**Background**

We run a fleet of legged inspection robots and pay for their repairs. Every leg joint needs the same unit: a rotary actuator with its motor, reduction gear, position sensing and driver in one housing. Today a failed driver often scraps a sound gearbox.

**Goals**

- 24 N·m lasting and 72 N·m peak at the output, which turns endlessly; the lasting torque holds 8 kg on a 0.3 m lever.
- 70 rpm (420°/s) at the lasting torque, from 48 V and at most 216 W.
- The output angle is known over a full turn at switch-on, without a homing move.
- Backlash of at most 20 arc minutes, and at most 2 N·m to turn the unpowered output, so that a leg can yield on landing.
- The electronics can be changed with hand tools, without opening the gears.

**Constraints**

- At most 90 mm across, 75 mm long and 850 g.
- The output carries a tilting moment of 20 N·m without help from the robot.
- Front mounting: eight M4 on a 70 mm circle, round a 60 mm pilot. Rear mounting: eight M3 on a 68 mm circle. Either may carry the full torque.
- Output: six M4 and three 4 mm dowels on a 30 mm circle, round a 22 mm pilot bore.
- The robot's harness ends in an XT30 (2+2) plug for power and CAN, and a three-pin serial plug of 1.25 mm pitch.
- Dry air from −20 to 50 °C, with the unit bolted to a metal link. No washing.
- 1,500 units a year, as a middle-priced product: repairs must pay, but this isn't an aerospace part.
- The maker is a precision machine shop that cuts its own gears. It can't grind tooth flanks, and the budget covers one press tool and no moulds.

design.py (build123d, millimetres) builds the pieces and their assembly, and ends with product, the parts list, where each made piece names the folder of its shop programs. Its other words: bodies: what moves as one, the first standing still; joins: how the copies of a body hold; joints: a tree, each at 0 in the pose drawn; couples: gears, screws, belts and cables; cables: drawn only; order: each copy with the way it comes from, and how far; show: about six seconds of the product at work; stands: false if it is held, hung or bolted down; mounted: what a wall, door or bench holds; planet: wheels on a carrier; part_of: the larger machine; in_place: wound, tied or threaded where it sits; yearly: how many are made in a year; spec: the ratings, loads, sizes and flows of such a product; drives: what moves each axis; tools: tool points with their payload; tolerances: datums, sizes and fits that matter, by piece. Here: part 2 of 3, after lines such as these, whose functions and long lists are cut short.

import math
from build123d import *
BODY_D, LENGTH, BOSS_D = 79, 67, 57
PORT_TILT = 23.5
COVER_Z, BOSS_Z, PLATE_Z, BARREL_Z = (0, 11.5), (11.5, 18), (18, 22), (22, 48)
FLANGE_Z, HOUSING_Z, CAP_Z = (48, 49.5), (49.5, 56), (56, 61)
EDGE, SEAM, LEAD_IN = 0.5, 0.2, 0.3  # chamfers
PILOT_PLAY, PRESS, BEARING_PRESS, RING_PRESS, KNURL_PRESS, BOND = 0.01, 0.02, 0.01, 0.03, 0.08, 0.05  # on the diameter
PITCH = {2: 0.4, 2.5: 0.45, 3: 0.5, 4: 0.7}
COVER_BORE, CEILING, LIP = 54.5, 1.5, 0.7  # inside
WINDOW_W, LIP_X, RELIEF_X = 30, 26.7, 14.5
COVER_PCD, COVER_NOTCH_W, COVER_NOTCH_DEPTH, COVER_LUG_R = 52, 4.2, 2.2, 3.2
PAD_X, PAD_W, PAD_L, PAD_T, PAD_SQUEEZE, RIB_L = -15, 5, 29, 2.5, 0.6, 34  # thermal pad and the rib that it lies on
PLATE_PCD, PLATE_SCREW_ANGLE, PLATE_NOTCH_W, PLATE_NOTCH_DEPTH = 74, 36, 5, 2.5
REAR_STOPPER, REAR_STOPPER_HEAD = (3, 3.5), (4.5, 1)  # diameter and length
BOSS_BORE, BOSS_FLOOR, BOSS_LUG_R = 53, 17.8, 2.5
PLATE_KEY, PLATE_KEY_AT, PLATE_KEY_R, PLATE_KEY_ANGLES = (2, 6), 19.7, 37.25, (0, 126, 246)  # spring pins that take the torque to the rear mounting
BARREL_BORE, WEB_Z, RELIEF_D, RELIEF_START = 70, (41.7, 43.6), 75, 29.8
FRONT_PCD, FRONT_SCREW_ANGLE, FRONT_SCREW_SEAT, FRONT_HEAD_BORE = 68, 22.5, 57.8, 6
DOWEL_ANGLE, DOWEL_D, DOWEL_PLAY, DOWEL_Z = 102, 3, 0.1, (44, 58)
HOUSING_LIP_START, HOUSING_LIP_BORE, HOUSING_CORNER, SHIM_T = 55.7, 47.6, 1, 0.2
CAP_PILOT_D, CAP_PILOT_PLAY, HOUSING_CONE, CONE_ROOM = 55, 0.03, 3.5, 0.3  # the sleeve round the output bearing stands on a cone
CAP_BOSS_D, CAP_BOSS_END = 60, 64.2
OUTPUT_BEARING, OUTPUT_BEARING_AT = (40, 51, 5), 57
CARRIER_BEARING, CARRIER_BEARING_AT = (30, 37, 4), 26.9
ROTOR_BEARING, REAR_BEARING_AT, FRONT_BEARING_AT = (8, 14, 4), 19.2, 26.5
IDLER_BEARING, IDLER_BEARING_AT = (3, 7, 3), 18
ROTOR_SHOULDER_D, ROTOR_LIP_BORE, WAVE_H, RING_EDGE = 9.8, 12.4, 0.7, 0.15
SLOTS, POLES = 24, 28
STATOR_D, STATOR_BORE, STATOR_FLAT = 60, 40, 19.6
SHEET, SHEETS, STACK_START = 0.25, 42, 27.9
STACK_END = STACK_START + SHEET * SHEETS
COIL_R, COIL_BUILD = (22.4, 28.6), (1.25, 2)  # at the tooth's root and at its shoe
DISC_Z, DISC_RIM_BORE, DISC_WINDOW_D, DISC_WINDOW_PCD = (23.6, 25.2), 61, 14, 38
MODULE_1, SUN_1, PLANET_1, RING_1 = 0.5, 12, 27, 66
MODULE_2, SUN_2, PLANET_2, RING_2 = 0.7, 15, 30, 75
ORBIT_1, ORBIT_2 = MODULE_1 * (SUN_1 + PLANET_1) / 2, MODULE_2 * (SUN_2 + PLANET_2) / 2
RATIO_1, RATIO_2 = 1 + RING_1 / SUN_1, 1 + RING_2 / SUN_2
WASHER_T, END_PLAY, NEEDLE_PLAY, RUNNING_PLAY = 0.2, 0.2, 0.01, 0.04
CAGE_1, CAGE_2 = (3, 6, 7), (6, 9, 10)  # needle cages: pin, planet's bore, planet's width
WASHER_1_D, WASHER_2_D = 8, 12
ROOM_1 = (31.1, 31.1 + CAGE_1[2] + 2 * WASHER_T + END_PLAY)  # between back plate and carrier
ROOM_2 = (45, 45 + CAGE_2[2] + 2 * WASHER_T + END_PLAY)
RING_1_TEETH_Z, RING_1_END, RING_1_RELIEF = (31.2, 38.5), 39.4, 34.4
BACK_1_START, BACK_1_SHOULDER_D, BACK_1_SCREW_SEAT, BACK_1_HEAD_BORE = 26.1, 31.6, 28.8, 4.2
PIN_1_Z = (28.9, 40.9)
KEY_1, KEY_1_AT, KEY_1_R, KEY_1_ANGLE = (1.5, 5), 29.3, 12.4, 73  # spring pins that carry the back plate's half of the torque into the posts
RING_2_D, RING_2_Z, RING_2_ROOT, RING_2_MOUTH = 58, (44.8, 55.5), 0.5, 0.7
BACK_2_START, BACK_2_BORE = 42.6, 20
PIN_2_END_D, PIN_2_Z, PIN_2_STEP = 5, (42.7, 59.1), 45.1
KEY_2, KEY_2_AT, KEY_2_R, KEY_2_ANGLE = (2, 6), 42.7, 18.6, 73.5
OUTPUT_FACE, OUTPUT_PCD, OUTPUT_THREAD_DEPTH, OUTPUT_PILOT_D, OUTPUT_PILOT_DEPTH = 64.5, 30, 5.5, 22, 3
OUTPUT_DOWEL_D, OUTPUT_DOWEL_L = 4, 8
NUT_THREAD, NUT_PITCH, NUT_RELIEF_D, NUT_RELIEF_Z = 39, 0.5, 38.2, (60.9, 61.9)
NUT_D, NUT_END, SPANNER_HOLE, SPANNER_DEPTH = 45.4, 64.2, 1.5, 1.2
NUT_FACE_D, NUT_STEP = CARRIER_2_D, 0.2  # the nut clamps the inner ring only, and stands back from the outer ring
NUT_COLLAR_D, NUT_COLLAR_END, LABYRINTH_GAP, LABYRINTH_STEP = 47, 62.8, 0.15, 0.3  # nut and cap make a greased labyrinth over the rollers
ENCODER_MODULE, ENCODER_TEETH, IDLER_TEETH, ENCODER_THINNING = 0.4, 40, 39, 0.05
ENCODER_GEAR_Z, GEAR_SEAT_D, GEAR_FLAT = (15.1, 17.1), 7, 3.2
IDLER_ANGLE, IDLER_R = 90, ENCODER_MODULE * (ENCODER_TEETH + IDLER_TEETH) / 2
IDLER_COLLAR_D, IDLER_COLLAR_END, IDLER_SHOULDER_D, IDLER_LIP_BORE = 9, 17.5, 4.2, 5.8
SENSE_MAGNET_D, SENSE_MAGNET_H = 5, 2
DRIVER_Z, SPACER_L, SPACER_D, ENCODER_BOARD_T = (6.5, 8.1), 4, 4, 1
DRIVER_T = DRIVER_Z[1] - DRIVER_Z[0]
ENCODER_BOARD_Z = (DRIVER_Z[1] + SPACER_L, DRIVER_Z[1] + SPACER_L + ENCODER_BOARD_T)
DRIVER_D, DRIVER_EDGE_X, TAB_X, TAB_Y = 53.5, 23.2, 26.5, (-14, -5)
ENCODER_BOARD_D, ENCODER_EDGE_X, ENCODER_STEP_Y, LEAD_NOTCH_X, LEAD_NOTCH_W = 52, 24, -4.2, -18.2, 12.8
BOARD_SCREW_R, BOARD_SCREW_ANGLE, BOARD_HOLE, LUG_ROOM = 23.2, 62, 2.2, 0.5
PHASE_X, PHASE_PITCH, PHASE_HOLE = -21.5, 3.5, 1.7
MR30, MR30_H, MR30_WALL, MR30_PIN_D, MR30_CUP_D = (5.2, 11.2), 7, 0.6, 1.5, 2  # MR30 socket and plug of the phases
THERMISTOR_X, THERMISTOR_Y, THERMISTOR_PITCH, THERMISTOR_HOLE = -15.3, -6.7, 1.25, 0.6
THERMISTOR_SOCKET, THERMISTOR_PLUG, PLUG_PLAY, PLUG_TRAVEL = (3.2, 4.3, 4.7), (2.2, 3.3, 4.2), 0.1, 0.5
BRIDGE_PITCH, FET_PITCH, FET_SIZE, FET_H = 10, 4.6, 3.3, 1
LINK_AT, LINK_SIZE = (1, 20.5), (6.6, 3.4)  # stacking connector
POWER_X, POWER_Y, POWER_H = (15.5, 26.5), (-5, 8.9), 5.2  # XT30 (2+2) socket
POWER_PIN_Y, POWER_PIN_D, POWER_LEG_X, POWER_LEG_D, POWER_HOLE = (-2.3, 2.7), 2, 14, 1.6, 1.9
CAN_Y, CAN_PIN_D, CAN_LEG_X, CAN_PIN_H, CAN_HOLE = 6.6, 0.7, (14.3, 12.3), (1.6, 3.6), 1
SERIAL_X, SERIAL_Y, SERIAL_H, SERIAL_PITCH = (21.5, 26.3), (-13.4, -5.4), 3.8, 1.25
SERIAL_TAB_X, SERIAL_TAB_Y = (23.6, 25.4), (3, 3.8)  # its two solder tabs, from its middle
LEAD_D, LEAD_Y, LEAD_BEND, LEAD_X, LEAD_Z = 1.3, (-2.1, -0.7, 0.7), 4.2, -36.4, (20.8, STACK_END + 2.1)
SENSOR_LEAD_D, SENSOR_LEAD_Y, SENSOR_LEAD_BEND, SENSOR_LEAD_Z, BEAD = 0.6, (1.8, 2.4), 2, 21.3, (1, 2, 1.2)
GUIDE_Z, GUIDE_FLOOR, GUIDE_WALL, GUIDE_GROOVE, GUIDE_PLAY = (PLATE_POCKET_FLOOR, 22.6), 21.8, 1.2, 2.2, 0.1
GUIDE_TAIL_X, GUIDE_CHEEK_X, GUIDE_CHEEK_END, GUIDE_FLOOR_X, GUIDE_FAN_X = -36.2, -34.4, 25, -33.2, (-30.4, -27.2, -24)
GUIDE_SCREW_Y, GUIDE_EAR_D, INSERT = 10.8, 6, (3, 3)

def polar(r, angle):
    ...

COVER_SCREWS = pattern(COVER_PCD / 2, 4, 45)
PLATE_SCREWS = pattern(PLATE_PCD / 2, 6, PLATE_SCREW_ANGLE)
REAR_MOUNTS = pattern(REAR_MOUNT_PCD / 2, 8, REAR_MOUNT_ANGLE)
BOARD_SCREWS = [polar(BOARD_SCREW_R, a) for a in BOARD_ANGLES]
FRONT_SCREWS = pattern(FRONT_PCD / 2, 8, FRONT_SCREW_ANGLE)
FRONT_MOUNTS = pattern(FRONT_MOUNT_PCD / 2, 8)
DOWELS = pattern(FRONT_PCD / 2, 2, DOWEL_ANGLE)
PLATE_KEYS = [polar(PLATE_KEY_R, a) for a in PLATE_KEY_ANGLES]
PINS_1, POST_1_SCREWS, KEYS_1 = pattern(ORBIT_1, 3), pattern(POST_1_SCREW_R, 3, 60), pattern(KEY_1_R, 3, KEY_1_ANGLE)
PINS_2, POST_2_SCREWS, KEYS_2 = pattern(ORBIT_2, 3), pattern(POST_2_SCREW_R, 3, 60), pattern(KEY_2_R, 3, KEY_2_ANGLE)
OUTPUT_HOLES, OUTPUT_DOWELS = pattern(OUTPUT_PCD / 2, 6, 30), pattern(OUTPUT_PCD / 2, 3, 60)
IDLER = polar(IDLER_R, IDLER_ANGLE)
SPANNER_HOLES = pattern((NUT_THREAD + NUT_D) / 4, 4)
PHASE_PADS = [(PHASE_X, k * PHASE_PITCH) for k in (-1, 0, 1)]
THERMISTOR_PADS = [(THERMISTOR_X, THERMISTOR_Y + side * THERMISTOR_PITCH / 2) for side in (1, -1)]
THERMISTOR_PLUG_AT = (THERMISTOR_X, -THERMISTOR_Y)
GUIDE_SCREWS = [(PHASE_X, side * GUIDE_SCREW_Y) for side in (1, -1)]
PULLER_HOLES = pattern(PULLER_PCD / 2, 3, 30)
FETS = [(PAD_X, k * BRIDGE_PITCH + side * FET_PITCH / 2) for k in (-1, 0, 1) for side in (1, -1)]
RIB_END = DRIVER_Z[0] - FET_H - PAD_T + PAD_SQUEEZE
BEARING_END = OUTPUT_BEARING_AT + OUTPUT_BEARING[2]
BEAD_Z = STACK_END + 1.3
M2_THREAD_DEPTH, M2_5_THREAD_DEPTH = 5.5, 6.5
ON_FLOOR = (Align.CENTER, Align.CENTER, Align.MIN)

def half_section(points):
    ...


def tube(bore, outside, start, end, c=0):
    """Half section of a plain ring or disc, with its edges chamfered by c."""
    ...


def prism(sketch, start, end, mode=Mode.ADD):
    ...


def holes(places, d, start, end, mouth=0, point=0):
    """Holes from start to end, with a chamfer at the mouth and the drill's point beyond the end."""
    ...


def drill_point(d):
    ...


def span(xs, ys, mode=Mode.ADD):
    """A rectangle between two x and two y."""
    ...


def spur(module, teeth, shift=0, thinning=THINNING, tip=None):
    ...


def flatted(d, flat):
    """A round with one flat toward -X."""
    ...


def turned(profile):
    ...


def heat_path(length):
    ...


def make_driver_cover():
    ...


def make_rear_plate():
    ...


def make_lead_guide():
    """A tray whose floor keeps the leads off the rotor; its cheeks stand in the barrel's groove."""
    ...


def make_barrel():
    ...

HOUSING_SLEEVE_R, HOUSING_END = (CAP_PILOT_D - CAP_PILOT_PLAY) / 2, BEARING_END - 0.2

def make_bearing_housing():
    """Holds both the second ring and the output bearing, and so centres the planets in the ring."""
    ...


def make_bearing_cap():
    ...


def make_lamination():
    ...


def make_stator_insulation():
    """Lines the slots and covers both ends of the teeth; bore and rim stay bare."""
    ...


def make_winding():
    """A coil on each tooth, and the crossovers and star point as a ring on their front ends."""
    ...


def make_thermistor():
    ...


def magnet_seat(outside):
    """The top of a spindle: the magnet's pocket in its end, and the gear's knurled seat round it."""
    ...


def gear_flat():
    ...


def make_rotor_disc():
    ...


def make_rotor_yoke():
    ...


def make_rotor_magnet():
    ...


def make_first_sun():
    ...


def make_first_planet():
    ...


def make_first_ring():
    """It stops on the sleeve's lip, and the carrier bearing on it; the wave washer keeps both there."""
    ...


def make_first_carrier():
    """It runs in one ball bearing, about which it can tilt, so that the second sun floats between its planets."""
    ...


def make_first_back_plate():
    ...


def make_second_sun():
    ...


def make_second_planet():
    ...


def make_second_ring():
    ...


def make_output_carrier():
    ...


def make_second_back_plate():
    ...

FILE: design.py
PIN_2_PROFILE = [(0, PIN_2_Z[0]), ((PIN_2_END_D - PRESS) / 2, PIN_2_Z[0], LEAD_IN), ((PIN_2_END_D - PRESS) / 2, PIN_2_STEP),
                 (CAGE_2[0] / 2, PIN_2_STEP), (CAGE_2[0] / 2, PIN_2_Z[1], LEAD_IN), (0, PIN_2_Z[1])]


def make_second_planet_pin():
    with BuildPart() as pin:  # the step keeps it from walking out through the back plate
        revolve(half_section(PIN_2_PROFILE), Axis.Z)
    return pin.part


NUT_PROFILE = [(NUT_THREAD / 2, BEARING_END, 0.1), (NUT_FACE_D / 2, BEARING_END), (NUT_FACE_D / 2 + NUT_STEP, BEARING_END + NUT_STEP), (NUT_COLLAR_D / 2, BEARING_END + NUT_STEP, 0.1),
               (NUT_COLLAR_D / 2, NUT_COLLAR_END, 0.1), (NUT_D / 2, NUT_COLLAR_END), (NUT_D / 2, NUT_END, 0.1), (NUT_THREAD / 2, NUT_END, 0.1)]


def make_bearing_nut():
    with BuildPart() as nut:
        revolve(half_section(NUT_PROFILE), Axis.Z)
        holes(SPANNER_HOLES, SPANNER_HOLE, NUT_END, NUT_END - SPANNER_DEPTH, point=drill_point(SPANNER_HOLE))
    return nut.part


# ---- Encoders

def make_vernier_gear(teeth):
    with BuildPart() as gear:
        prism(spur(ENCODER_MODULE, teeth, thinning=ENCODER_THINNING), *ENCODER_GEAR_Z)
        prism(flatted(GEAR_SEAT_D - KNURL_PRESS, GEAR_FLAT), *ENCODER_GEAR_Z, Mode.SUBTRACT)
    return gear.part


def make_encoder_gear():
    return make_vernier_gear(ENCODER_TEETH)


def make_idler_gear():
    return make_vernier_gear(IDLER_TEETH)


SPINDLE_D, SPINDLE_END = IDLER_BEARING[0] - PRESS, IDLER_BEARING_AT + IDLER_BEARING[2]  # with play for the retaining compound
SPINDLE_PROFILE = [*magnet_seat(IDLER_COLLAR_D), (IDLER_COLLAR_D / 2, IDLER_COLLAR_END), (IDLER_SHOULDER_D / 2, IDLER_COLLAR_END), (IDLER_SHOULDER_D / 2, IDLER_BEARING_AT),
                   (SPINDLE_D / 2, IDLER_BEARING_AT), (SPINDLE_D / 2, SPINDLE_END, LEAD_IN), (0, SPINDLE_END)]


def make_idler_spindle():
    with BuildPart() as spindle:
        revolve(half_section(SPINDLE_PROFILE), Axis.Z)
        gear_flat()
    return spindle.part


# ---- Boards and what is soldered to them

def driver_outline():
    with BuildSketch() as outline:
        Circle(DRIVER_D / 2)
        span((DRIVER_EDGE_X, BOSS_D), (-BOSS_D, BOSS_D), Mode.SUBTRACT)
        span((0, TAB_X), TAB_Y)
        with Locations(*COVER_SCREWS):
            Circle(COVER_LUG_R + LUG_ROOM, mode=Mode.SUBTRACT)
        fillet(outline.vertices().filter_by(lambda v: v.X > DRIVER_EDGE_X - 1 and abs(v.Y) > 1), 0.6)
        fillet(outline.vertices().filter_by(lambda v: abs(v.Y) > -TAB_Y[0] + 0.1), 2)
    return outline.sketch


def make_driver_board():
    with BuildPart() as board:
        extrude(driver_outline(), DRIVER_T)
        holes(BOARD_SCREWS, BOARD_HOLE, 0, DRIVER_T)
        holes(PHASE_PADS, PHASE_HOLE, 0, DRIVER_T)
        holes([(POWER_LEG_X, y) for y in POWER_PIN_Y], POWER_HOLE, 0, DRIVER_T)
        holes([(x, CAN_Y) for x in CAN_LEG_X], CAN_HOLE, 0, DRIVER_T)
    return board.part


def encoder_outline():
    with BuildSketch() as outline:
        Circle(ENCODER_BOARD_D / 2)
        span((ENCODER_EDGE_X, BOSS_D), (ENCODER_STEP_Y, BOSS_D), Mode.SUBTRACT)
        span((-BOSS_D, LEAD_NOTCH_X), (-LEAD_NOTCH_W / 2, LEAD_NOTCH_W / 2), Mode.SUBTRACT)
        with Locations(*COVER_SCREWS):
            Circle(BOSS_LUG_R + LUG_ROOM, mode=Mode.SUBTRACT)
        fillet(outline.vertices().filter_by(lambda v: 1 < abs(v.Y) < 7), 0.6)
        fillet(outline.vertices().filter_by(lambda v: abs(v.Y) > 12), 2)
    return outline.sketch


def make_encoder_board():
    with BuildPart() as board:
        extrude(encoder_outline(), ENCODER_BOARD_T)
        holes(BOARD_SCREWS, BOARD_HOLE, 0, ENCODER_BOARD_T)
        holes(THERMISTOR_PADS, THERMISTOR_HOLE, 0, ENCODER_BOARD_T)
    return board.part


SOCKET_FLOOR, PIN_TIP = 19.5, 25.7  # the XT30's cavities and contacts, along X


def contact(d, leg_d, leg_x, height):
    """A contact along X at its height over the board, with its leg bent down through the board."""
    with BuildPart() as pin:
        with BuildSketch(Plane.YZ.offset(POWER_X[0])):
            with Locations((0, height)):
                Circle(d / 2)
        extrude(amount=PIN_TIP - POWER_X[0])
        fillet(pin.edges().sort_by(Axis.X)[-1], 0.3 * d)
        with BuildLine(Plane.XZ) as path:
            FilletPolyline((POWER_X[0], height), (leg_x, height), (leg_x, -DRIVER_T - 0.6), radius=0.7 * leg_d)
        with BuildSketch(Plane.YZ.offset(POWER_X[0])):
            with Locations((0, height)):
                Circle(leg_d / 2)
        sweep(path=path.line)
    return pin.part


def make_power_contact():
    with BuildPart() as pin:
        add(contact(POWER_PIN_D, POWER_LEG_D, POWER_LEG_X, POWER_H / 2))
        with BuildSketch(Plane.YZ.offset(PIN_TIP)):
            with Locations((0, POWER_H / 2)):
                Rectangle(3, 0.3, rotation=45)
                Rectangle(3, 0.3, rotation=-45)
        extrude(amount=-4, mode=Mode.SUBTRACT)
    return pin.part


def make_power_socket():
    wall = 0.6
    with BuildPart() as socket:
        with BuildSketch():
            span(POWER_X, POWER_Y)
        extrude(amount=POWER_H)
        with BuildSketch(Plane.YZ.offset(POWER_X[1])) as mouth:
            span((POWER_Y[0] + 0.8, 4.4), (wall, POWER_H - wall))
            chamfer(mouth.vertices().group_by(Axis.X)[-1], 1.1)
            span((5, POWER_Y[1] - 0.7), (wall, POWER_H - wall))
        extrude(amount=SOCKET_FLOOR - POWER_X[1], mode=Mode.SUBTRACT)
        with BuildSketch(Plane.YZ.offset(POWER_X[0])):
            with Locations(*[(y, POWER_H / 2) for y in POWER_PIN_Y]):
                Circle(POWER_PIN_D / 2)
            with Locations(*[(CAN_Y, h) for h in CAN_PIN_H]):
                Circle(CAN_PIN_D / 2)
        extrude(amount=SOCKET_FLOOR - POWER_X[0], mode=Mode.SUBTRACT)
    return socket.part


SERIAL_MIDDLE, SERIAL_PIN_H = sum(SERIAL_Y) / 2, 1.7


def make_serial_socket():
    with BuildPart() as socket:
        with BuildSketch(Plane.YZ.offset(SERIAL_X[0])):
            span((SERIAL_Y[0] + 1, SERIAL_Y[1] - 1), (0, SERIAL_H))
            span(SERIAL_Y, (1.2, SERIAL_H))
        extrude(amount=SERIAL_X[1] - SERIAL_X[0])
        with BuildSketch(Plane.YZ.offset(SERIAL_X[1])):
            span((SERIAL_MIDDLE - 2.4, SERIAL_MIDDLE + 2.4), (0.6, SERIAL_H - 0.9))
        extrude(amount=-3.4, mode=Mode.SUBTRACT)
        with BuildSketch(Plane.YZ.offset(SERIAL_X[0])):
            with Locations((SERIAL_MIDDLE, SERIAL_PIN_H)), GridLocations(SERIAL_PITCH, 0, 3, 1):
                Rectangle(0.3, 0.6)
        extrude(amount=2, mode=Mode.SUBTRACT)
    return socket.part


def make_serial_contact():
    with BuildPart() as pin:
        with BuildSketch(Plane.XZ):
            span((SERIAL_X[0] - 0.5, SERIAL_X[1] - 0.5), (SERIAL_PIN_H - 0.3, SERIAL_PIN_H + 0.3))
            span((SERIAL_X[0] - 0.5, SERIAL_X[0]), (0, SERIAL_PIN_H))
            span((SERIAL_X[0] - 1.4, SERIAL_X[0]), (0, 0.3))
        extrude(amount=0.15, both=True)
    return pin.part


def make_serial_tab():
    with BuildPart() as tab:
        with BuildSketch(Plane.YZ.offset((SERIAL_TAB_X[0] - SERIAL_TAB_X[1]) / 2)):
            span(SERIAL_TAB_Y, (0, 0.2))
            span((SERIAL_TAB_Y[0], SERIAL_TAB_Y[0] + 0.2), (0, 1.2))
        extrude(amount=SERIAL_TAB_X[1] - SERIAL_TAB_X[0])
    return tab.part


def link_pins(start, end, mode):
    with Locations((0, 0, start)), GridLocations(1.27, 1.27, 5, 2):
        Box(0.4, 0.4, end - start, align=ON_FLOOR, mode=mode)


def make_link_header():
    with BuildPart() as header:
        Box(*LINK_SIZE, 1.5, align=ON_FLOOR)
        link_pins(1.5, SPACER_L - 0.5, Mode.ADD)
    return header.part


def make_link_socket():
    with BuildPart() as socket:
        with Locations((0, 0, 1.8)):
            Box(*LINK_SIZE, SPACER_L - 1.8, align=ON_FLOOR)
        link_pins(1.8, SPACER_L - 0.2, Mode.SUBTRACT)
    return socket.part


def keyed(size, less=0):
    """A plug's outline; two cut corners let it in one way only."""
    with BuildSketch() as outline:
        Rectangle(size[0] - 2 * less, size[1] - 2 * less)
        chamfer(outline.vertices().group_by(Axis.X)[0], (size[0] - 2 * less) / 4)
    return outline.sketch


def phase_pins(d):
    with BuildSketch() as pins:
        with GridLocations(0, PHASE_PITCH, 1, 3):
            Circle(d / 2)
    return pins.sketch


def thermistor_pins():
    with BuildSketch() as pins:
        with GridLocations(0, THERMISTOR_PITCH, 1, 2):
            Rectangle(0.35, 0.35)
    return pins.sketch


MR30_FLOOR, MR30_MOUTH = DRIVER_Z[1] + 2, DRIVER_Z[1] + MR30_H
THERMISTOR_PLUG_TIP, THERMISTOR_MOUTH = GUIDE_Z[0] - THERMISTOR_PLUG[2], ENCODER_BOARD_Z[1] + THERMISTOR_SOCKET[2]


def make_motor_socket():
    with BuildPart() as socket:
        prism(keyed(MR30), DRIVER_Z[1], MR30_MOUTH)
        prism(keyed(MR30, MR30_WALL), MR30_FLOOR, MR30_MOUTH, Mode.SUBTRACT)
        prism(phase_pins(MR30_PIN_D), DRIVER_Z[0] - 0.6, MR30_MOUTH - PLUG_TRAVEL)
    return socket.part


def make_motor_plug():
    with BuildPart() as plug:
        prism(keyed(MR30, MR30_WALL + PLUG_PLAY), MR30_FLOOR + PLUG_TRAVEL, GUIDE_Z[0])
        chamfer(plug.faces().sort_by(Axis.Z)[0].edges(), EDGE)
        prism(keyed(MR30), MR30_MOUTH + PLUG_TRAVEL, GUIDE_Z[0])
        prism(phase_pins(MR30_CUP_D), GUIDE_Z[0], GUIDE_FLOOR - 0.2)
        prism(phase_pins(MR30_PIN_D), MR30_FLOOR, MR30_MOUTH, Mode.SUBTRACT)
    return plug.part


def make_thermistor_socket():
    with BuildPart() as socket:
        prism(keyed(THERMISTOR_SOCKET), ENCODER_BOARD_Z[1], THERMISTOR_MOUTH)
        prism(keyed(THERMISTOR_PLUG, -PLUG_PLAY), THERMISTOR_PLUG_TIP - PLUG_TRAVEL, THERMISTOR_MOUTH, Mode.SUBTRACT)
        prism(thermistor_pins(), ENCODER_BOARD_Z[0] - 0.6, THERMISTOR_MOUTH - PLUG_TRAVEL)
    return socket.part


def make_thermistor_plug():
    with BuildPart() as plug:
        prism(keyed(THERMISTOR_PLUG), THERMISTOR_PLUG_TIP, GUIDE_Z[0])
        chamfer(plug.faces().sort_by(Axis.Z)[0].edges(), LEAD_IN)
        prism(thermistor_pins(), THERMISTOR_PLUG_TIP, THERMISTOR_MOUTH, Mode.SUBTRACT)
    return plug.part


def make_mosfet():
    with BuildPart() as fet:
        Box(FET_SIZE, FET_SIZE, FET_H, align=ON_FLOOR)
    return fet.part


def make_thermal_pad():
    with BuildPart() as pad:
        prism(heat_path(PAD_L), RIB_END, RIB_END + PAD_T)
    return pad.part


# ---- Standard parts

def make_inner_ring(bore, outside, width):
    land = bore / 2 + 0.1625 * (outside - bore)
    return turned([(bore / 2, 0, RING_EDGE), (land, 0), (land, width), (bore / 2, width, RING_EDGE)])


def make_outer_ring(bore, outside, width):
    """With its rolling elements and shields."""
    land, shield = outside / 2 - 0.1625 * (outside - bore), bore / 2 + 0.1625 * (outside - bore) + 0.05
    return turned([(land, 0), (outside / 2, 0, RING_EDGE), (outside / 2, width, RING_EDGE), (land, width), (land, width - 0.3), (shield, width - 0.3), (shield, 0.3), (land, 0.3)])


def make_cap_screw(size, length):
    head, key = {2: (3.8, 1.5), 3: (5.5, 2.5)}[size]
    with BuildPart() as screw:
        revolve(half_section([(0, -length), (size / 2, -length, 0.12 * size), (size / 2, 0), (head / 2, 0), (head / 2, size), (0, size)]), Axis.Z)
        fillet(screw.edges().filter_by(GeomType.CIRCLE).sort_by(Axis.Z)[-1], 0.2 * size)
        with BuildSketch(Plane.XY.offset(size)):
            RegularPolygon(key / 2, 6, major_radius=False)
        extrude(amount=-0.55 * size, mode=Mode.SUBTRACT)
    return screw.part


def make_countersunk_screw(size, length, head=5.6, key=1.5):
    with BuildPart() as screw:
        revolve(half_section([(0, -length), (size / 2, -length, 0.25), (size / 2, (size - head) / 2), (head / 2, 0), (0, 0)]), Axis.Z)
        with BuildSketch():
            RegularPolygon(key / 2, 6, major_radius=False)
        extrude(amount=-1.1, mode=Mode.SUBTRACT)
    return screw.part


def make_dowel(d, length):
    return turned(tube(0, d, 0, length, d / 10))


def make_spring_pin(d, length):
    """ISO 8752, as it sits in its hole."""
    with BuildPart() as pin:
        revolve(half_section([(0.3 * d, 0), (d / 2, 0, d / 10), (d / 2, length, d / 10), (0.3 * d, length)]), Axis.Z)
        Box(d, d / 10, length, align=(Align.MIN, Align.CENTER, Align.MIN), mode=Mode.SUBTRACT)
    return pin.part


def make_needle_cage(pin, bore, width):
    return turned(tube(pin + RUNNING_PLAY, bore, 0.1, width - 0.1))


def make_thrust_washer(pin, outside):
    return turned(tube(pin + 0.1, outside, 0, WASHER_T))


def make_rear_stopper():
    """Keeps swarf out of a rear mounting hole that has no screw."""
    (d, length), (head, height) = REAR_STOPPER, REAR_STOPPER_HEAD
    return turned([(0, -height), (head / 2, -height, 0.2), (head / 2, 0), (d / 2, 0), (d / 2, length, LEAD_IN), (0, length)])


# ---- Places

FRAME = Pos(0, 0, BODY_D / 2) * Rot(0, PORT_TILT, 0) * Rot(-90, 0, 0)
DRIVER = FRAME * Pos(0, 0, DRIVER_Z[1]) * Rot(180, 0, 0)
ON_DRIVER = DRIVER * Pos(0, 0, DRIVER_T)
ENCODER_BOARD = FRAME * Pos(0, 0, ENCODER_BOARD_Z[1]) * Rot(180, 0, 0)
LINK = ENCODER_BOARD * Pos(*LINK_AT, ENCODER_BOARD_T)
IDLER_PLACE = FRAME * Pos(*IDLER) * Rot(0, 0, IDLER_ANGLE + 180 + (180 + IDLER_ANGLE * ENCODER_TEETH) / IDLER_TEETH)


def at(z, xy=(0, 0)):
    return FRAME * Pos(*xy, z)


def from_rear(z, xy):
    return at(z, xy) * Rot(180, 0, 0)


def planet_places(orbit, room, teeth):
    return [FRAME * Rot(0, 0, 120 * k) * Pos(orbit, 0, room[0] + WASHER_T + END_PLAY / 2) * Rot(0, 0, 180 + 180 / teeth) for k in range(3)]


def washer_places(pins, room):
    return [at(z, p) for z in (room[0], room[1] - WASHER_T) for p in pins]


if __name__ == "__main__":
    lamination_sheet, rotor_magnet, mosfet = make_lamination(), make_rotor_magnet(), make_mosfet()
    first_planet, second_planet, second_pin = make_first_planet(), make_second_planet(), make_second_planet_pin()
    first_cage, second_cage = make_needle_cage(*CAGE_1), make_needle_cage(*CAGE_2)
    first_washer, second_washer = make_thrust_washer(CAGE_1[0], WASHER_1_D), make_thrust_washer(CAGE_2[0], WASHER_2_D)
    first_planets, second_planets = planet_places(ORBIT_1, ROOM_1, PLANET_1), planet_places(ORBIT_2, ROOM_2, PLANET_2)
    rotor_inner, rotor_outer = make_inner_ring(*ROTOR_BEARING), make_outer_ring(*ROTOR_BEARING)
    sense_magnet, spacer = turned(tube(0, SENSE_MAGNET_D, 0, SENSE_MAGNET_H, 0.2)), turned(tube(BOARD_HOLE, SPACER_D, 0, SPACER_L))
    power_contact, serial_contact = make_power_contact(), make_serial_contact()
    short_screw, board_screw, cover_screw, front_screw = make_cap_screw(2, 6), make_cap_screw(2, 10), make_cap_screw(2, 14), make_cap_screw(3, 16)
    carrier_screw, guide_screw, guide_insert = make_countersunk_screw(2.5, 8), make_cap_screw(2, 4), turned(tube(2, INSERT[0], -INSERT[1], 0))
    first_pin, ring_dowel = make_dowel(CAGE_1[0], PIN_1_Z[1] - PIN_1_Z[0]), make_dowel(DOWEL_D, DOWEL_Z[1] - DOWEL_Z[0])
    output_dowel, serial_tab = make_dowel(OUTPUT_DOWEL_D, OUTPUT_DOWEL_L), make_serial_tab()
    plate_key, first_key, second_key = make_spring_pin(*PLATE_KEY), make_spring_pin(*KEY_1), make_spring_pin(*KEY_2)
    rear_stopper = make_rear_stopper()
    assembly = Compound(children=[
        FRAME * make_barrel(),  # Barrel-1
        FRAME * make_rear_plate(),  # Rear plate-1
        FRAME * make_lead_guide(),  # Lead guide-1
        *[from_rear(GUIDE_Z[0], p) * guide_insert for p in GUIDE_SCREWS],  # Guide insert
        *[from_rear(BOSS_FLOOR, p) * guide_screw for p in GUIDE_SCREWS],  # Guide screw
        at(0, (PHASE_X, 0)) * make_motor_plug(),  # Motor plug-1
        at(0, THERMISTOR_PLUG_AT) * make_thermistor_plug(),  # Thermistor plug-1
        FRAME * make_driver_cover(),  # Driver cover-1
        FRAME * make_bearing_housing(),  # Bearing housing-1
        FRAME * make_bearing_cap(),  # Bearing cap-1
        *[at(STACK_END - SHEET * (k + 1)) * lamination_sheet for k in range(SHEETS)],  # Stator lamination
        FRAME * make_stator_insulation(),  # Stator insulation-1
        FRAME * make_winding(),  # Stator winding-1
        FRAME * Rot(0, 0, 180 - 180 / SLOTS) * Pos(COIL_R[1], 1.7, BEAD_Z) * make_thermistor(),  # Thermistor-1
        FRAME * make_rotor_disc(),  # Rotor disc-1
        FRAME * make_rotor_yoke(),  # Rotor yoke-1
        *[FRAME * Rot(0, 0, 360 * k / POLES) * rotor_magnet for k in range(POLES)],  # Rotor magnet
        *[at(z) * rotor_inner for z in (REAR_BEARING_AT, FRONT_BEARING_AT)],  # Rotor bearing inner ring
        *[at(z) * rotor_outer for z in (REAR_BEARING_AT, FRONT_BEARING_AT)],  # Rotor bearing outer ring
        at(REAR_BEARING_AT - WAVE_H) * turned(tube(ROTOR_BEARING[1] - 2.4, ROTOR_BEARING[1] - 0.2, 0, WAVE_H)),  # Wave washer-1
        FRAME * make_first_sun(),  # First sun-1
        FRAME * make_first_ring(),  # First ring-1
        FRAME * make_first_carrier(),  # First carrier-1
        FRAME * make_first_back_plate(),  # First back plate-1
        *[place * first_planet for place in first_planets],  # First planet
        *[place * first_cage for place in first_planets],  # First needle cage
        *[place * first_washer for place in washer_places(PINS_1, ROOM_1)],  # First thrust washer
        *[at(PIN_1_Z[0], p) * first_pin for p in PINS_1],  # First planet pin
        *[at(KEY_1_AT, p) * first_key for p in KEYS_1],  # First carrier spring pin
        *[from_rear(BACK_1_SCREW_SEAT, p) * short_screw for p in POST_1_SCREWS],  # First carrier screw
        at(CARRIER_BEARING_AT) * make_inner_ring(*CARRIER_BEARING),  # Carrier bearing inner ring-1
        at(CARRIER_BEARING_AT) * make_outer_ring(*CARRIER_BEARING),  # Carrier bearing outer ring-1
        FRAME * make_second_sun(),  # Second sun-1
        FRAME * make_second_ring(),  # Second ring-1
        FRAME * make_output_carrier(),  # Output carrier-1
        FRAME * make_second_back_plate(),  # Second back plate-1
        *[place * second_planet for place in second_planets],  # Second planet
        *[place * second_cage for place in second_planets],  # Second needle cage
        *[place * second_washer for place in washer_places(PINS_2, ROOM_2)],  # Second thrust washer
        *[at(0, p) * second_pin for p in PINS_2],  # Second planet pin
        *[at(KEY_2_AT, p) * second_key for p in KEYS_2],  # Second carrier spring pin
        *[from_rear(BACK_2_START + 0.05, p) * carrier_screw for p in POST_2_SCREWS],  # Second carrier screw
        at(OUTPUT_BEARING_AT) * make_inner_ring(*OUTPUT_BEARING),  # Output bearing inner ring-1
        at(OUTPUT_BEARING_AT) * make_outer_ring(*OUTPUT_BEARING),  # Output bearing outer ring-1
        at(BEARING_END) * turned(tube(HOUSING_LIP_BORE, CAP_PILOT_D - 0.2, 0, SHIM_T)),  # Bearing shim-1
        FRAME * make_bearing_nut(),  # Bearing nut-1
        *[at(LENGTH - OUTPUT_DOWEL_L, p) * output_dowel for p in OUTPUT_DOWELS],  # Output dowel
        *[at(DOWEL_Z[0], p) * ring_dowel for p in DOWELS],  # Ring dowel
        *[at(FRONT_SCREW_SEAT, p) * front_screw for p in FRONT_SCREWS],  # Front screw
        *[at(PLATE_KEY_AT, p) * plate_key for p in PLATE_KEYS],  # Plate spring pin
        *[from_rear(PLATE_Z[0] + PLATE_NOTCH_DEPTH, p) * short_screw for p in PLATE_SCREWS],  # Plate screw
        *[at(PLATE_Z[0], p) * rear_stopper for p in REAR_MOUNTS],  # Rear stopper
        *[from_rear(COVER_NOTCH_DEPTH, p) * cover_screw for p in COVER_SCREWS],  # Cover screw
        FRAME * make_encoder_gear(),  # Encoder gear-1
        IDLER_PLACE * make_idler_gear(),  # Idler gear-1
        IDLER_PLACE * make_idler_spindle(),  # Idler spindle-1
        at(IDLER_BEARING_AT, IDLER) * make_inner_ring(*IDLER_BEARING),  # Idler bearing inner ring-1
        at(IDLER_BEARING_AT, IDLER) * make_outer_ring(*IDLER_BEARING),  # Idler bearing outer ring-1
        *[at(ENCODER_GEAR_Z[0], p) * sense_magnet for p in ((0, 0), IDLER)],  # Encoder magnet
        ENCODER_BOARD * make_encoder_board(),  # Encoder board-1
        at(0, THERMISTOR_PLUG_AT) * make_thermistor_socket(),  # Thermistor socket-1
        LINK * make_link_header(),  # Stacking header-1
        LINK * make_link_socket(),  # Stacking socket-1
        *[at(DRIVER_Z[1], p) * spacer for p in BOARD_SCREWS],  # Board spacer
        DRIVER * make_driver_board(),  # Driver board-1
        at(0, (PHASE_X, 0)) * make_motor_socket(),  # Motor socket-1
        *[from_rear(DRIVER_Z[0], p) * board_screw for p in BOARD_SCREWS],  # Board screw
        *[ON_DRIVER * Pos(*p) * mosfet for p in FETS],  # MOSFET
        FRAME * make_thermal_pad(),  # Thermal pad-1
        ON_DRIVER * make_power_socket(),  # Power and CAN socket-1
        *[ON_DRIVER * Pos(0, y) * power_contact for y in POWER_PIN_Y],  # Power contact
        ON_DRIVER * Pos(0, CAN_Y) * contact(CAN_PIN_D, CAN_PIN_D, CAN_LEG_X[0], CAN_PIN_H[0]),  # CAN low contact-1
        ON_DRIVER * Pos(0, CAN_Y) * contact(CAN_PIN_D, CAN_PIN_D, CAN_LEG_X[1], CAN_PIN_H[1]),  # CAN high contact-1
        ON_DRIVER * make_serial_socket(),  # Serial socket-1
        *[ON_DRIVER * Pos(0, SERIAL_MIDDLE + k * SERIAL_PITCH) * serial_contact for k in (-1, 0, 1)],  # Serial contact
        *[ON_DRIVER * Pos(sum(SERIAL_TAB_X) / 2, SERIAL_MIDDLE) * Rot(0, 0, angle) * serial_tab for angle in (0, 180)],  # Serial socket tab
    ])


# ---- The product

def point(x, y, z):
    return [round(v, 3) for v in (FRAME * Pos(x, y, z)).position]


def way(x, y, z):
    return [round(a - b, 4) for a, b in zip((FRAME * Pos(x, y, z)).position, FRAME.position)]


def copies(name, count, first=1):
    return [f"{name}-{k}" for k in range(first, first + count)]


def put(names, side, travel=20):
    return {"put": [names] if isinstance(names, str) else names, "from": side, "travel": travel}


def hinge(name, on, moves, z, xy=(0, 0)):
    return {"name": name, "type": "hinge", "on": on, "moves": moves, "at": point(*xy, z), "axis": FRONT}

def lead(d, finish, start, bend, run, last):
    """From the winding's front end over the rotor's rim, back along the barrel's groove, and in along the guide to its plug."""
    _, y, z = start
    stations = [(start, OUTWARD), ((LEAD_X + bend, y, z), OUTWARD), ((LEAD_X, y, z - bend), REAR), ((LEAD_X, y, run + bend), REAR),
                ((LEAD_X + bend, y, run), INWARD), ((GUIDE_FAN_X[0] - 0.4, y, run), INWARD), *last]
    return {"d": d, "finish": finish, "through": [["housing", point(*p), heading] for p, heading in stations]}


def phase_lead(colour, y, cup):
    return lead(LEAD_D, f"{colour} plastic", (0.2 - COIL_R[1], y, LEAD_Z[1]), LEAD_BEND, LEAD_Z[0], [((PHASE_X - MR30_CUP_D / 2, cup[1], LEAD_Z[0]), INWARD)])


def sensor_lead(y, side):
    middle, rise = THERMISTOR_PLUG_AT[1], SENSOR_LEAD_Z - GUIDE_Z[0]
    return lead(SENSOR_LEAD_D, "white plastic", (0.2 - COIL_R[1] - BEAD[0], y, BEAD_Z), SENSOR_LEAD_BEND, SENSOR_LEAD_Z, [
        ((GUIDE_FAN_X[2] + 0.4, middle + side * SENSOR_LEAD_D / 2, SENSOR_LEAD_Z), INWARD), ((THERMISTOR_X - rise, middle + side * THERMISTOR_PITCH / 2, SENSOR_LEAD_Z), INWARD),
        ((THERMISTOR_X, middle + side * THERMISTOR_PITCH / 2, GUIDE_Z[0]), REAR)])


def female(d, places, start, end, pitch=None):
    return [{"male": False, "d": d, "pitch": pitch or PITCH[d], "from": [*p, start], "to": [*p, end]} for p in places]


def made(folder, material, finish, **more):
    return {"folder": folder, "material": material, "finish": finish, **more}


def bought(name, material, finish, grams, **more):
    return {"bought": name, "material": material, "finish": finish, "grams": grams, **more}


def bearing(piece, name, grams):
    return {f"{piece} inner ring": bought(name, RACE_STEEL, "steel", round(0.4 * grams, 1)), f"{piece} outer ring": bought(name, RACE_STEEL, "steel", round(0.6 * grams, 1))}


def rings(piece, k=1):
    return [f"{piece} inner ring-{k}", f"{piece} outer ring-{k}"]


def fits(places, z, size="H7", position=0.02):
    return [{"at": [round(x, 3), round(y, 3), z], "size": size, "position": position} for x, y in places]


def register(d, z, size, position=None):
    return {"at": [round(d / 2, 3), 0, z], "size": size, **({"position": position} if position else {})}


def level(r, z, place=0.03, angle=0):
    return {"at": [*(round(v, 3) for v in polar(r, angle)), z], "place": place}


def held(face, centring, *features):
    """A piece that seats on a face and is centred by a register."""
    return {"general": "ISO 2768-fH", "datums": [face["at"], centring["at"]], "features": [centring, *features]}


def planet_set(stage):
    """Pins, washers, cages and planets go onto a carrier from the rear."""
    return [put(copies(f"{stage} planet pin", 3), REAR), put(copies(f"{stage} thrust washer", 3, 4), REAR), put(copies(f"{stage} needle cage", 3), REAR),
            put(copies(f"{stage} planet", 3), REAR), put(copies(f"{stage} thrust washer", 3), REAR)]


FRONT, REAR, INWARD, OUTWARD = way(0, 0, 1), way(0, 0, -1), way(1, 0, 0), way(-1, 0, 0)
AL_6061, AL_7075, GEAR_STEEL, TOUGH_STEEL, RACE_STEEL = "aluminium 6061-T6", "aluminium 7075-T6", "case-hardening steel 16MnCr5", "alloy steel 42CrMo4", "bearing steel 100Cr6"
BLACK = "black anodised"
XT30, SERIAL = "XT30 (2+2) right-angle socket, 15 A lasting, 30 A peak", "3-pin right-angle socket, 1.25 pitch, 1 A"
STACKING = "stacking connector 2 x 5, 1.27 pitch, 4 high"
LAMINATIONS, MAGNETS = copies("Stator lamination", SHEETS), copies("Rotor magnet", POLES)
POWER_PORT = ["Power and CAN socket-1", *copies("Power contact", 2), "CAN low contact-1", "CAN high contact-1"]
SERIAL_PORT = ["Serial socket-1", *copies("Serial contact", 3), *copies("Serial socket tab", 2)]
MOTOR_PLUGS = ["Motor plug-1", "Thermistor plug-1"]
PLATE_PINS, FIRST_PINS, SECOND_PINS = (copies(f"{where} spring pin", 3) for where in ("Plate", "First carrier", "Second carrier"))

product = {
    "name": "Robot joint actuator with driver, 39:1 planetary, 48 V",
    "yearly": 1500,
    "part_of": "legged robot",
    "stands": False,
    "mounted": ["Bearing cap-1"],
    "pieces": {
        "Driver cover": made("driver_cover", AL_6061, BLACK),
        "Rear plate": made("rear_plate", AL_6061, BLACK, threads=[
            *female(3, REAR_MOUNTS, *PLATE_Z), *female(2, COVER_SCREWS, BOSS_Z[0], BOSS_Z[0] + M2_THREAD_DEPTH), *female(2, BOARD_SCREWS, ENCODER_BOARD_Z[1], BOSS_Z[0] + M2_THREAD_DEPTH)]),
        "Lead guide": made("lead_guide", "PA12", "black plastic"),
        "Guide insert": {"bought": "INSERT M2x3"},
        "Guide screw": {"bought": "ISO4762 M2x4"},
        "Motor plug": bought("MR30 plug, 3 poles, 15 A lasting, 30 A peak", "PA6", "yellow plastic", 1),
        "Motor socket": bought("MR30 upright board socket, 3 poles, 15 A lasting, 30 A peak", "PA6", "yellow plastic", 0.9),
        "Thermistor plug": bought("2-pin plug, 1.25 pitch, 1 A", "PA6", "white plastic", 0.04),
        "Thermistor socket": bought("2-pin upright board socket, 1.25 pitch, 1 A", "PA6", "white plastic", 0.07),
        "Barrel": made("barrel", AL_6061, BLACK),
        "Bearing housing": made("bearing_housing", AL_7075, BLACK),
        "Bearing cap": made("bearing_cap", AL_7075, BLACK, threads=female(4, FRONT_MOUNTS, *CAP_Z)),
        "Stator lamination": made("stator_lamination", "electrical steel NO25", "steel"),
        "Stator insulation": bought("insulating epoxy resin, coat of 0.15, class H", "epoxy resin", "green paint", 1.4),
        "Stator winding": bought("enamelled copper wire 0.56, class 200, 24 coils of 14 turns in star, motor winding 48 V 4.5 A", "copper", "copper", 28),
        "Thermistor": bought("NTC thermistor 10k B3950, glass bead", "glass", "dark grey plastic", 0.01),
        "Rotor disc": made("rotor_disc", AL_7075, "aluminium", threads=female(3, PULLER_HOLES, *DISC_Z)),
        "Rotor yoke": made("rotor_yoke", "mild steel S235", "blackened steel"),
        "Rotor magnet": bought("NdFeB arc magnet N45SH 10.5 x 5.6 x 1.7", "NdFeB", "nickel", 0.74),
        **bearing("Rotor bearing", "ball bearing MR148ZZ 8x14x4, clearance MC5", 2.2),
        "Wave washer": bought("wave spring washer 11.6 x 13.8, 1.3 free, 15 N at 0.7", "spring steel", "blackened steel", 0.1, flexible=True),
        "First sun": made("first_sun", GEAR_STEEL, "steel"),
        "First planet": made("first_planet", GEAR_STEEL, "steel"),
        "First ring": made("first_ring", TOUGH_STEEL, "steel"),
        "First carrier": made("first_carrier", TOUGH_STEEL, "steel"),
        "First back plate": made("first_back_plate", AL_7075, "aluminium"),
        "First needle cage": bought("needle roller cage K3x6x7", RACE_STEEL, "steel", 0.4),
        "First thrust washer": bought("hardened shim washer 3 x 8 x 0.2", "spring steel", "steel", 0.07),
        "First planet pin": bought("hardened dowel pin ISO 8734 3x12", RACE_STEEL, "steel", 0.65),
        "First carrier spring pin": bought("slotted spring pin ISO 8752 1.5x5", "spring steel", "blackened steel", 0.04),
        "First carrier screw": {"bought": "ISO4762 M2x6", "finish": "blackened steel"},
        **bearing("Carrier bearing", "ball bearing 6706ZZ 30x37x4, clearance C3", 8),
        "Second sun": made("second_sun", GEAR_STEEL, "steel"),
        "Second planet": made("second_planet", GEAR_STEEL, "steel"),
        "Second ring": made("second_ring", TOUGH_STEEL, "blackened steel"),
        "Output carrier": made("output_carrier", TOUGH_STEEL, "blackened steel", threads=[
            {"male": True, "d": NUT_THREAD, "pitch": NUT_PITCH, "from": [0, 0, NUT_RELIEF_Z[1]], "to": [0, 0, OUTPUT_FACE]},
            *female(4, OUTPUT_HOLES, OUTPUT_FACE, OUTPUT_FACE - OUTPUT_THREAD_DEPTH)]),
        "Second back plate": made("second_back_plate", AL_7075, "aluminium"),
        "Second needle cage": bought("needle roller cage K6x9x10", RACE_STEEL, "steel", 1.1),
        "Second thrust washer": bought("hardened shim washer DIN 988 6 x 12 x 0.2", "spring steel", "steel", 0.13),
        "Second planet pin": made("second_planet_pin", RACE_STEEL, "steel"),
        "Second carrier spring pin": bought("slotted spring pin ISO 8752 2x6", "spring steel", "blackened steel", 0.09),
        "Second carrier screw": {"bought": "ISO10642 M2.5x8", "finish": "blackened steel"},
        **bearing("Output bearing", "crossed roller bearing 40x51x5, C 2000 N, C0 2520 N", 26.5),
        "Bearing shim": bought("shim ring 47.6 x 54.8 x 0.2, chosen to fit", "spring steel", "steel", 0.9),
        "Bearing nut": made("bearing_nut", TOUGH_STEEL, "blackened steel", threads=female(NUT_THREAD, [(0, 0)], BEARING_END, NUT_END, NUT_PITCH)),
        "Output dowel": {"bought": "ISO2338 4x8"},
        "Ring dowel": {"bought": "ISO2338 3x14"},
        "Front screw": {"bought": "ISO4762 M3x16", "finish": "blackened steel"},
        "Plate spring pin": bought("slotted spring pin ISO 8752 2x6", "spring steel", "blackened steel", 0.09),
        "Plate screw": {"bought": "ISO4762 M2x6", "finish": "blackened steel"},
        "Rear stopper": bought("silicone push-in stopper 3 x 3.5, head 4.5", "silicone", "grey rubber", 0.05),
        "Cover screw": {"bought": "ISO4762 M2x14", "finish": "blackened steel"},
        "Encoder gear": made("encoder_gear", "acetal (POM)", "white plastic"),
        "Idler gear": made("idler_gear", "acetal (POM)", "white plastic"),
        "Idler spindle": made("idler_spindle", "stainless steel 303", "stainless steel"),
        "Idler bearing inner ring": {"bought": "BEARING 683"},
        "Idler bearing outer ring": {"bought": "BEARING 683"},
        "Encoder magnet": bought("diametric NdFeB encoder magnet 5 x 2", "NdFeB", "nickel", 0.3),
        "Encoder board": made("encoder_board", "FR4", "black"),
        "Stacking header": bought(STACKING + ", header", "PA6", "black plastic", 0.15),
        "Stacking socket": bought(STACKING + ", socket", "PA6", "black plastic", 0.15),
        "Board spacer": bought("round spacer 2.2 x 4 x 4", "brass C360", "brass", 0.3),
        "Driver board": made("driver_board", "FR4", "black"),
        "Board screw": {"bought": "ISO4762 M2x10"},
        "MOSFET": bought("MOSFET CSD19537Q3 100 V 50 A", "epoxy", "black plastic", 0.03),
        "Thermal pad": bought("soft silicone thermal pad 5 x 29 x 2.5, 6 W/mK", "silicone", "grey rubber", 1),
        "Power and CAN socket": bought(XT30, "PA6", "black plastic", 0.6),
        "Power contact": bought(XT30, "brass C360", "gold", 0.35),
        "CAN low contact": bought(XT30, "brass C360", "gold", 0.05),
        "CAN high contact": bought(XT30, "brass C360", "gold", 0.06),
        "Serial socket": bought(SERIAL, "PA6", "white plastic", 0.12),
        "Serial contact": bought(SERIAL, "brass C260", "gold", 0.01),
        "Serial socket tab": bought(SERIAL, "brass C260", "nickel", 0.005),
    },
    "bodies": {
        "housing": ["Barrel-1"],
        "output": ["Output carrier-1", "Second back plate-1", *copies("Second planet pin", 3), *copies("Second thrust washer", 6), *copies("Second carrier screw", 3),
                   "Output bearing inner ring-1", "Bearing nut-1", *copies("Output dowel", 3), *SECOND_PINS],
        "first carrier": ["First carrier-1", "First back plate-1", "Second sun-1", *copies("First planet pin", 3), *copies("First thrust washer", 6), *copies("First carrier screw", 3),
                          "Carrier bearing inner ring-1", "Rotor bearing outer ring-2", *FIRST_PINS],
        "rotor": ["Rotor disc-1", "Rotor yoke-1", *MAGNETS, "First sun-1", *copies("Rotor bearing inner ring", 2), "Encoder gear-1", "Encoder magnet-1"],
        "idler": ["Idler spindle-1", "Idler gear-1", "Idler bearing inner ring-1", "Encoder magnet-2"],
        **{f"{stage.lower()} planet {k}": [f"{stage} planet-{k}", f"{stage} needle cage-{k}"] for stage in ("First", "Second") for k in (1, 2, 3)},
    },
    "joins": [
        *[[sheet, "Barrel-1", "glue"] for sheet in LAMINATIONS],
        ["Stator insulation-1", "Stator lamination-1", "glue"],  # it is fused to every lamination
        ["Stator winding-1", "Stator insulation-1", "glue"], ["Thermistor-1", "Stator winding-1", "glue"],
        ["Rotor yoke-1", "Rotor disc-1", "glue"], *[[magnet, "Rotor yoke-1", "glue"] for magnet in MAGNETS],
        ["First sun-1", "Rotor disc-1", "press"], ["Rotor bearing inner ring-2", "Rotor disc-1", "glue"], ["Rotor bearing inner ring-1", "Rotor disc-1", "press"],
        ["Encoder gear-1", "Rotor disc-1", "press"], ["Encoder magnet-1", "Rotor disc-1", "glue"],
        ["First ring-1", "Barrel-1", "press"], ["Second sun-1", "First carrier-1", "press"],
        *[[pin, "First carrier-1", "press"] for pin in copies("First planet pin", 3)],
        *[[pin, piece, "press"] for pin in FIRST_PINS for piece in ("First carrier-1", "First back plate-1")],
        *[[pin, piece, "press"] for pin in SECOND_PINS for piece in ("Output carrier-1", "Second back plate-1")],
        ["Output bearing inner ring-1", "Output carrier-1", "press"],
        *[[pin, "Output carrier-1", "press"] for pin in copies("Second planet pin", 3) + copies("Output dowel", 3)],
        *[[pin, "Barrel-1", "press"] for pin in copies("Ring dowel", 2) + PLATE_PINS], *[[pin, "Rear plate-1", "press"] for pin in PLATE_PINS],
        *[[stopper, "Rear plate-1", "press"] for stopper in copies("Rear stopper", 8)],
        ["Idler gear-1", "Idler spindle-1", "press"], ["Encoder magnet-2", "Idler spindle-1", "glue"],
        ["Idler bearing inner ring-1", "Idler spindle-1", "glue"], ["Idler bearing outer ring-1", "Rear plate-1", "glue"],
        *[[insert, "Lead guide-1", "press"] for insert in copies("Guide insert", 2)], *[[plug, "Lead guide-1", "glue"] for plug in MOTOR_PLUGS],
        ["Stacking header-1", "Encoder board-1", "solder"], ["Thermistor socket-1", "Encoder board-1", "solder"],
        ["Thermal pad-1", "Driver cover-1", "glue"],  # it sticks by its own tack
        *[[part, "Driver board-1", "solder"] for part in ["Stacking socket-1", "Motor socket-1", *copies("MOSFET", 6), *POWER_PORT[1:], *SERIAL_PORT[1:]]],
    ],
    "joints": [
        hinge("output", "housing", "output", OUTPUT_BEARING_AT + OUTPUT_BEARING[2] / 2),
        hinge("first carrier", "housing", "first carrier", CARRIER_BEARING_AT + CARRIER_BEARING[2] / 2),
        hinge("rotor", "housing", "rotor", REAR_BEARING_AT + ROTOR_BEARING[2] / 2),
        hinge("idler", "housing", "idler", IDLER_BEARING_AT + IDLER_BEARING[2] / 2, IDLER),
        *[hinge(f"first planet {k}", "first carrier", f"first planet {k}", sum(ROOM_1) / 2, pin) for k, pin in enumerate(PINS_1, 1)],
        *[hinge(f"second planet {k}", "output", f"second planet {k}", sum(ROOM_2) / 2, pin) for k, pin in enumerate(PINS_2, 1)],
    ],
    "couples": [
        *[{"follows": f"second planet {k}", "drive": "output", "ratio": -RING_2 / PLANET_2, "between": [f"Second planet-{k}", "Second ring-1"], "planet": True} for k in (1, 2, 3)],
        {"follows": "first carrier", "drive": "output", "ratio": RATIO_2, "between": ["Second sun-1", "Second planet-1"], "planet": True},
        *[{"follows": f"first planet {k}", "drive": "first carrier", "ratio": -RING_1 / PLANET_1, "between": [f"First planet-{k}", "First ring-1"], "planet": True} for k in (1, 2, 3)],
        {"follows": "rotor", "drive": "first carrier", "ratio": RATIO_1, "between": ["First sun-1", "First planet-1"], "planet": True},
        {"follows": "idler", "drive": "rotor", "ratio": -ENCODER_TEETH / IDLER_TEETH, "between": ["Idler gear-1", "Encoder gear-1"]},
    ],
    # The rated torque lasts with the unit bolted to a metal link, in air of up to 25 C; above that the driver lowers the current by its thermistors.
    "drives": [{"joint": "output", "by": ["Stator winding-1", "Rotor yoke-1"], "rated": 24, "peak": 72, "speed": 420, "brake": False}],
    "tools": [{"on": "Output carrier-1", "at": point(0, 0, OUTPUT_FACE), "payload_kg": 8}],  # what the rated torque holds on a lever of 0.3 m
    # Rails: 48 V from the robot at the XT30 socket, 4.5 A rated and 17 A peak, through a soft start; from it the driver board makes 12 V 0.3 A for the gates, and 3.3 V 0.2 A.
    # Motor: three leads of 0.6 mm2 to an MR30 plug, whose socket is on the MOSFET bridge; 4.5 A rms at the rated torque; the peak of 17 A between two leads is 20 A of amplitude, 14 A rms.
    # Thermistor: two leads to a plug, whose socket is on the encoder board, and on to the controller's ADC.
    # Encoders: two chips on the encoder board, 3.3 V and SPI through the stacking connector.
    # There is no brake, fan, fuse or stop button: the robot fuses the 48 V, and its stop cuts it.
    "cables": [
        *[phase_lead(*each) for each in zip(("blue", "yellow", "red"), LEAD_Y, PHASE_PADS)],
        *[sensor_lead(y, side) for y, side in zip(SENSOR_LEAD_Y, (-1, 1))],
    ],
    # Every screw and the bearing nut are set with medium thread lock, and gears, needles and the labyrinth are packed with grease; neither is drawn
    # The leads are fitted to plugs and guide with the stator, and bedded in the barrel's groove with silicone before the rotor goes in; it isn't drawn
    "order": [
        put("Barrel-1", FRONT),
        put("First ring-1", REAR, 30),
        {"group": "stator", "steps": [*[put(sheet, REAR) for sheet in LAMINATIONS],
                                      {"put": ["Stator insulation-1"], "in_place": "poured"},  # the powder is melted onto the hot stack
                                      {"put": ["Stator winding-1"], "in_place": "wound"}, put("Thermistor-1", FRONT)]},
        put("@stator", REAR, 30),
        put(PLATE_PINS, REAR),
        {"group": "back plate", "steps": [put("First back plate-1", REAR), put(rings("Carrier bearing"), FRONT)]},
        {"group": "first stage", "steps": [put("First carrier-1", REAR), put("Second sun-1", FRONT), put(FIRST_PINS, REAR), *planet_set("First"),
                                           put("@back plate", REAR), put(copies("First carrier screw", 3), REAR)]},
        put("@first stage", REAR, 40),
        put(copies("Ring dowel", 2), FRONT),
        put("Second ring-1", FRONT),
        {"group": "second stage", "steps": [put("Output carrier-1", REAR), put(copies("Output dowel", 3), FRONT), put(SECOND_PINS, REAR),
                                            *planet_set("Second"), put("Second back plate-1", REAR), put(copies("Second carrier screw", 3), REAR),
                                            put("Bearing housing-1", FRONT), put(rings("Output bearing"), FRONT), put("Bearing nut-1", FRONT)]},
        put("@second stage", FRONT, 30),
        put("Bearing shim-1", FRONT),
        put("Bearing cap-1", FRONT),
        put(copies("Front screw", 8), FRONT, 25),
        {"group": "rotor", "steps": [put("Rotor disc-1", FRONT), put("First sun-1", FRONT), put("Rotor yoke-1", FRONT), put(MAGNETS, FRONT),
                                     put(rings("Rotor bearing", 2), FRONT), put(rings("Rotor bearing"), REAR), put("Encoder magnet-1", REAR)]},
        put("@rotor", REAR, 30),  # held by its three puller threads, it slides down a sleeve that lines the barrel's bore until its bearing has entered
        {"group": "leads", "steps": [put("Lead guide-1", REAR), put(copies("Guide insert", 2), REAR), put(MOTOR_PLUGS, REAR)]},
        put("@leads", REAR),
        {"group": "rear", "steps": [put("Rear plate-1", FRONT), put("Wave washer-1", FRONT), put(rings("Idler bearing"), REAR)]},
        put("@rear", REAR),
        put(copies("Plate screw", 6), REAR),
        put(copies("Rear stopper", 8), REAR),
        put(copies("Guide screw", 2), REAR),
        put("Encoder gear-1", REAR),
        {"group": "idler", "steps": [put("Idler spindle-1", REAR), put("Idler gear-1", REAR), put("Encoder magnet-2", REAR)]},
        put("@idler", REAR),
        {"group": "encoders", "steps": [put("Encoder board-1", REAR), put("Stacking header-1", REAR), put("Thermistor socket-1", FRONT)]},
        put("@encoders", REAR),
        put(copies("Board spacer", 4), REAR),
        {"group": "driver", "steps": [put("Driver board-1", REAR), put(["Stacking socket-1", "Motor socket-1"], FRONT), put(copies("MOSFET", 6), REAR),
                                      put(SERIAL_PORT, REAR), put(POWER_PORT, REAR)]},
        put("@driver", REAR),
        put(copies("Board screw", 4), REAR),
        {"group": "cover", "steps": [put("Driver cover-1", REAR), put("Thermal pad-1", FRONT)]},
        put("@cover", REAR),
        put(copies("Cover screw", 4), REAR, 25),
    ],
    "show": [{"move": {"output": 180}, "seconds": 2}, {"move": {"output": -90}, "seconds": 2.5}, {"move": {"output": 0}, "seconds": 1.5}],
    # The spigots of rear plate and second ring are transition fits, from 0.01 tight to 0.03 loose; their screws draw them home.
    "tolerances": {
        "Driver cover": {"general": "ISO 2768-fH", "features": [level(-PAD_X, RIB_END, 0.05, 180), level(LIP_X - 2, LIP, 0.05)]},
        "Rear plate": held(level(BODY_D / 2 - 0.6, PLATE_Z[1]), register(BARREL_BORE - PILOT_PLAY, PLATE_Z[1] + 0.6, "js6"),
                           register(ROTOR_BEARING[1], REAR_BEARING_AT + 2, "H6", 0.015), level(ROTOR_BEARING[1] / 2 - 0.4, REAR_BEARING_AT - WAVE_H),
                           *fits([IDLER], IDLER_BEARING_AT + 1, position=0.05), *fits(PLATE_KEYS, PLATE_Z[1] - 1, "H12", 0.05),
                           level(BOSS_D / 2 - 1, BOSS_Z[0]), level(BOARD_SCREW_R + 1.8, ENCODER_BOARD_Z[1], angle=BOARD_SCREW_ANGLE)),
        "Barrel": held(level(BODY_D / 2 - 0.6, BARREL_Z[0]), register(BARREL_BORE, BARREL_Z[0] + 1, "JS6"),
                       register(CARRIER_BEARING[1], CARRIER_BEARING_AT + 2, "H6", 0.015), level(RING_1_RELIEF / 2, RING_1_END),
                       register(STATOR_BORE - BOND, STACK_START + 4, "js8", 0.03), register(RING_2_D, RING_2_Z[0] + 1, "JS6", 0.02), level(RING_2_D / 2 + 1.4, BARREL_Z[1]),
                       *fits(DOWELS, BARREL_Z[1] - 2), *fits(PLATE_KEYS, BARREL_Z[0] + 1, "H12", 0.05)),
        "Second ring": held(level(RING_2_D / 2 + 1.4, FLANGE_Z[1]), register(RING_2_D - PILOT_PLAY, FLANGE_Z[1] + 2, "js6"),
                            register(RING_2_D - PILOT_PLAY, FLANGE_Z[0] - 1.5, "js6", 0.02), level(RING_2_D / 2 + 1.4, FLANGE_Z[0]), *fits(DOWELS, sum(FLANGE_Z) / 2)),
        "Bearing housing": held(level(RING_2_D / 2 + 1.4, HOUSING_Z[0]), register(RING_2_D, HOUSING_Z[0] + 3, "JS6"),
                                register(OUTPUT_BEARING[1], OUTPUT_BEARING_AT + 2, "JS6", 0.015), level(HOUSING_LIP_BORE / 2 + 1, OUTPUT_BEARING_AT),
                                register(2 * HOUSING_SLEEVE_R, HOUSING_END - 1, "h7", 0.05), *fits(DOWELS, HOUSING_Z[0] + 3)),
        "Bearing cap": held(level(BODY_D / 2 - 1, CAP_Z[0]), register(CAP_PILOT_D, HOUSING_END - 1, "H7"), level(OUTPUT_BEARING[1] / 2, BEARING_END + SHIM_T),
                            register(CAP_BOSS_D, CAP_Z[1] + 1, "h8", 0.05), *fits(DOWELS, CAP_Z[0] + 1)),
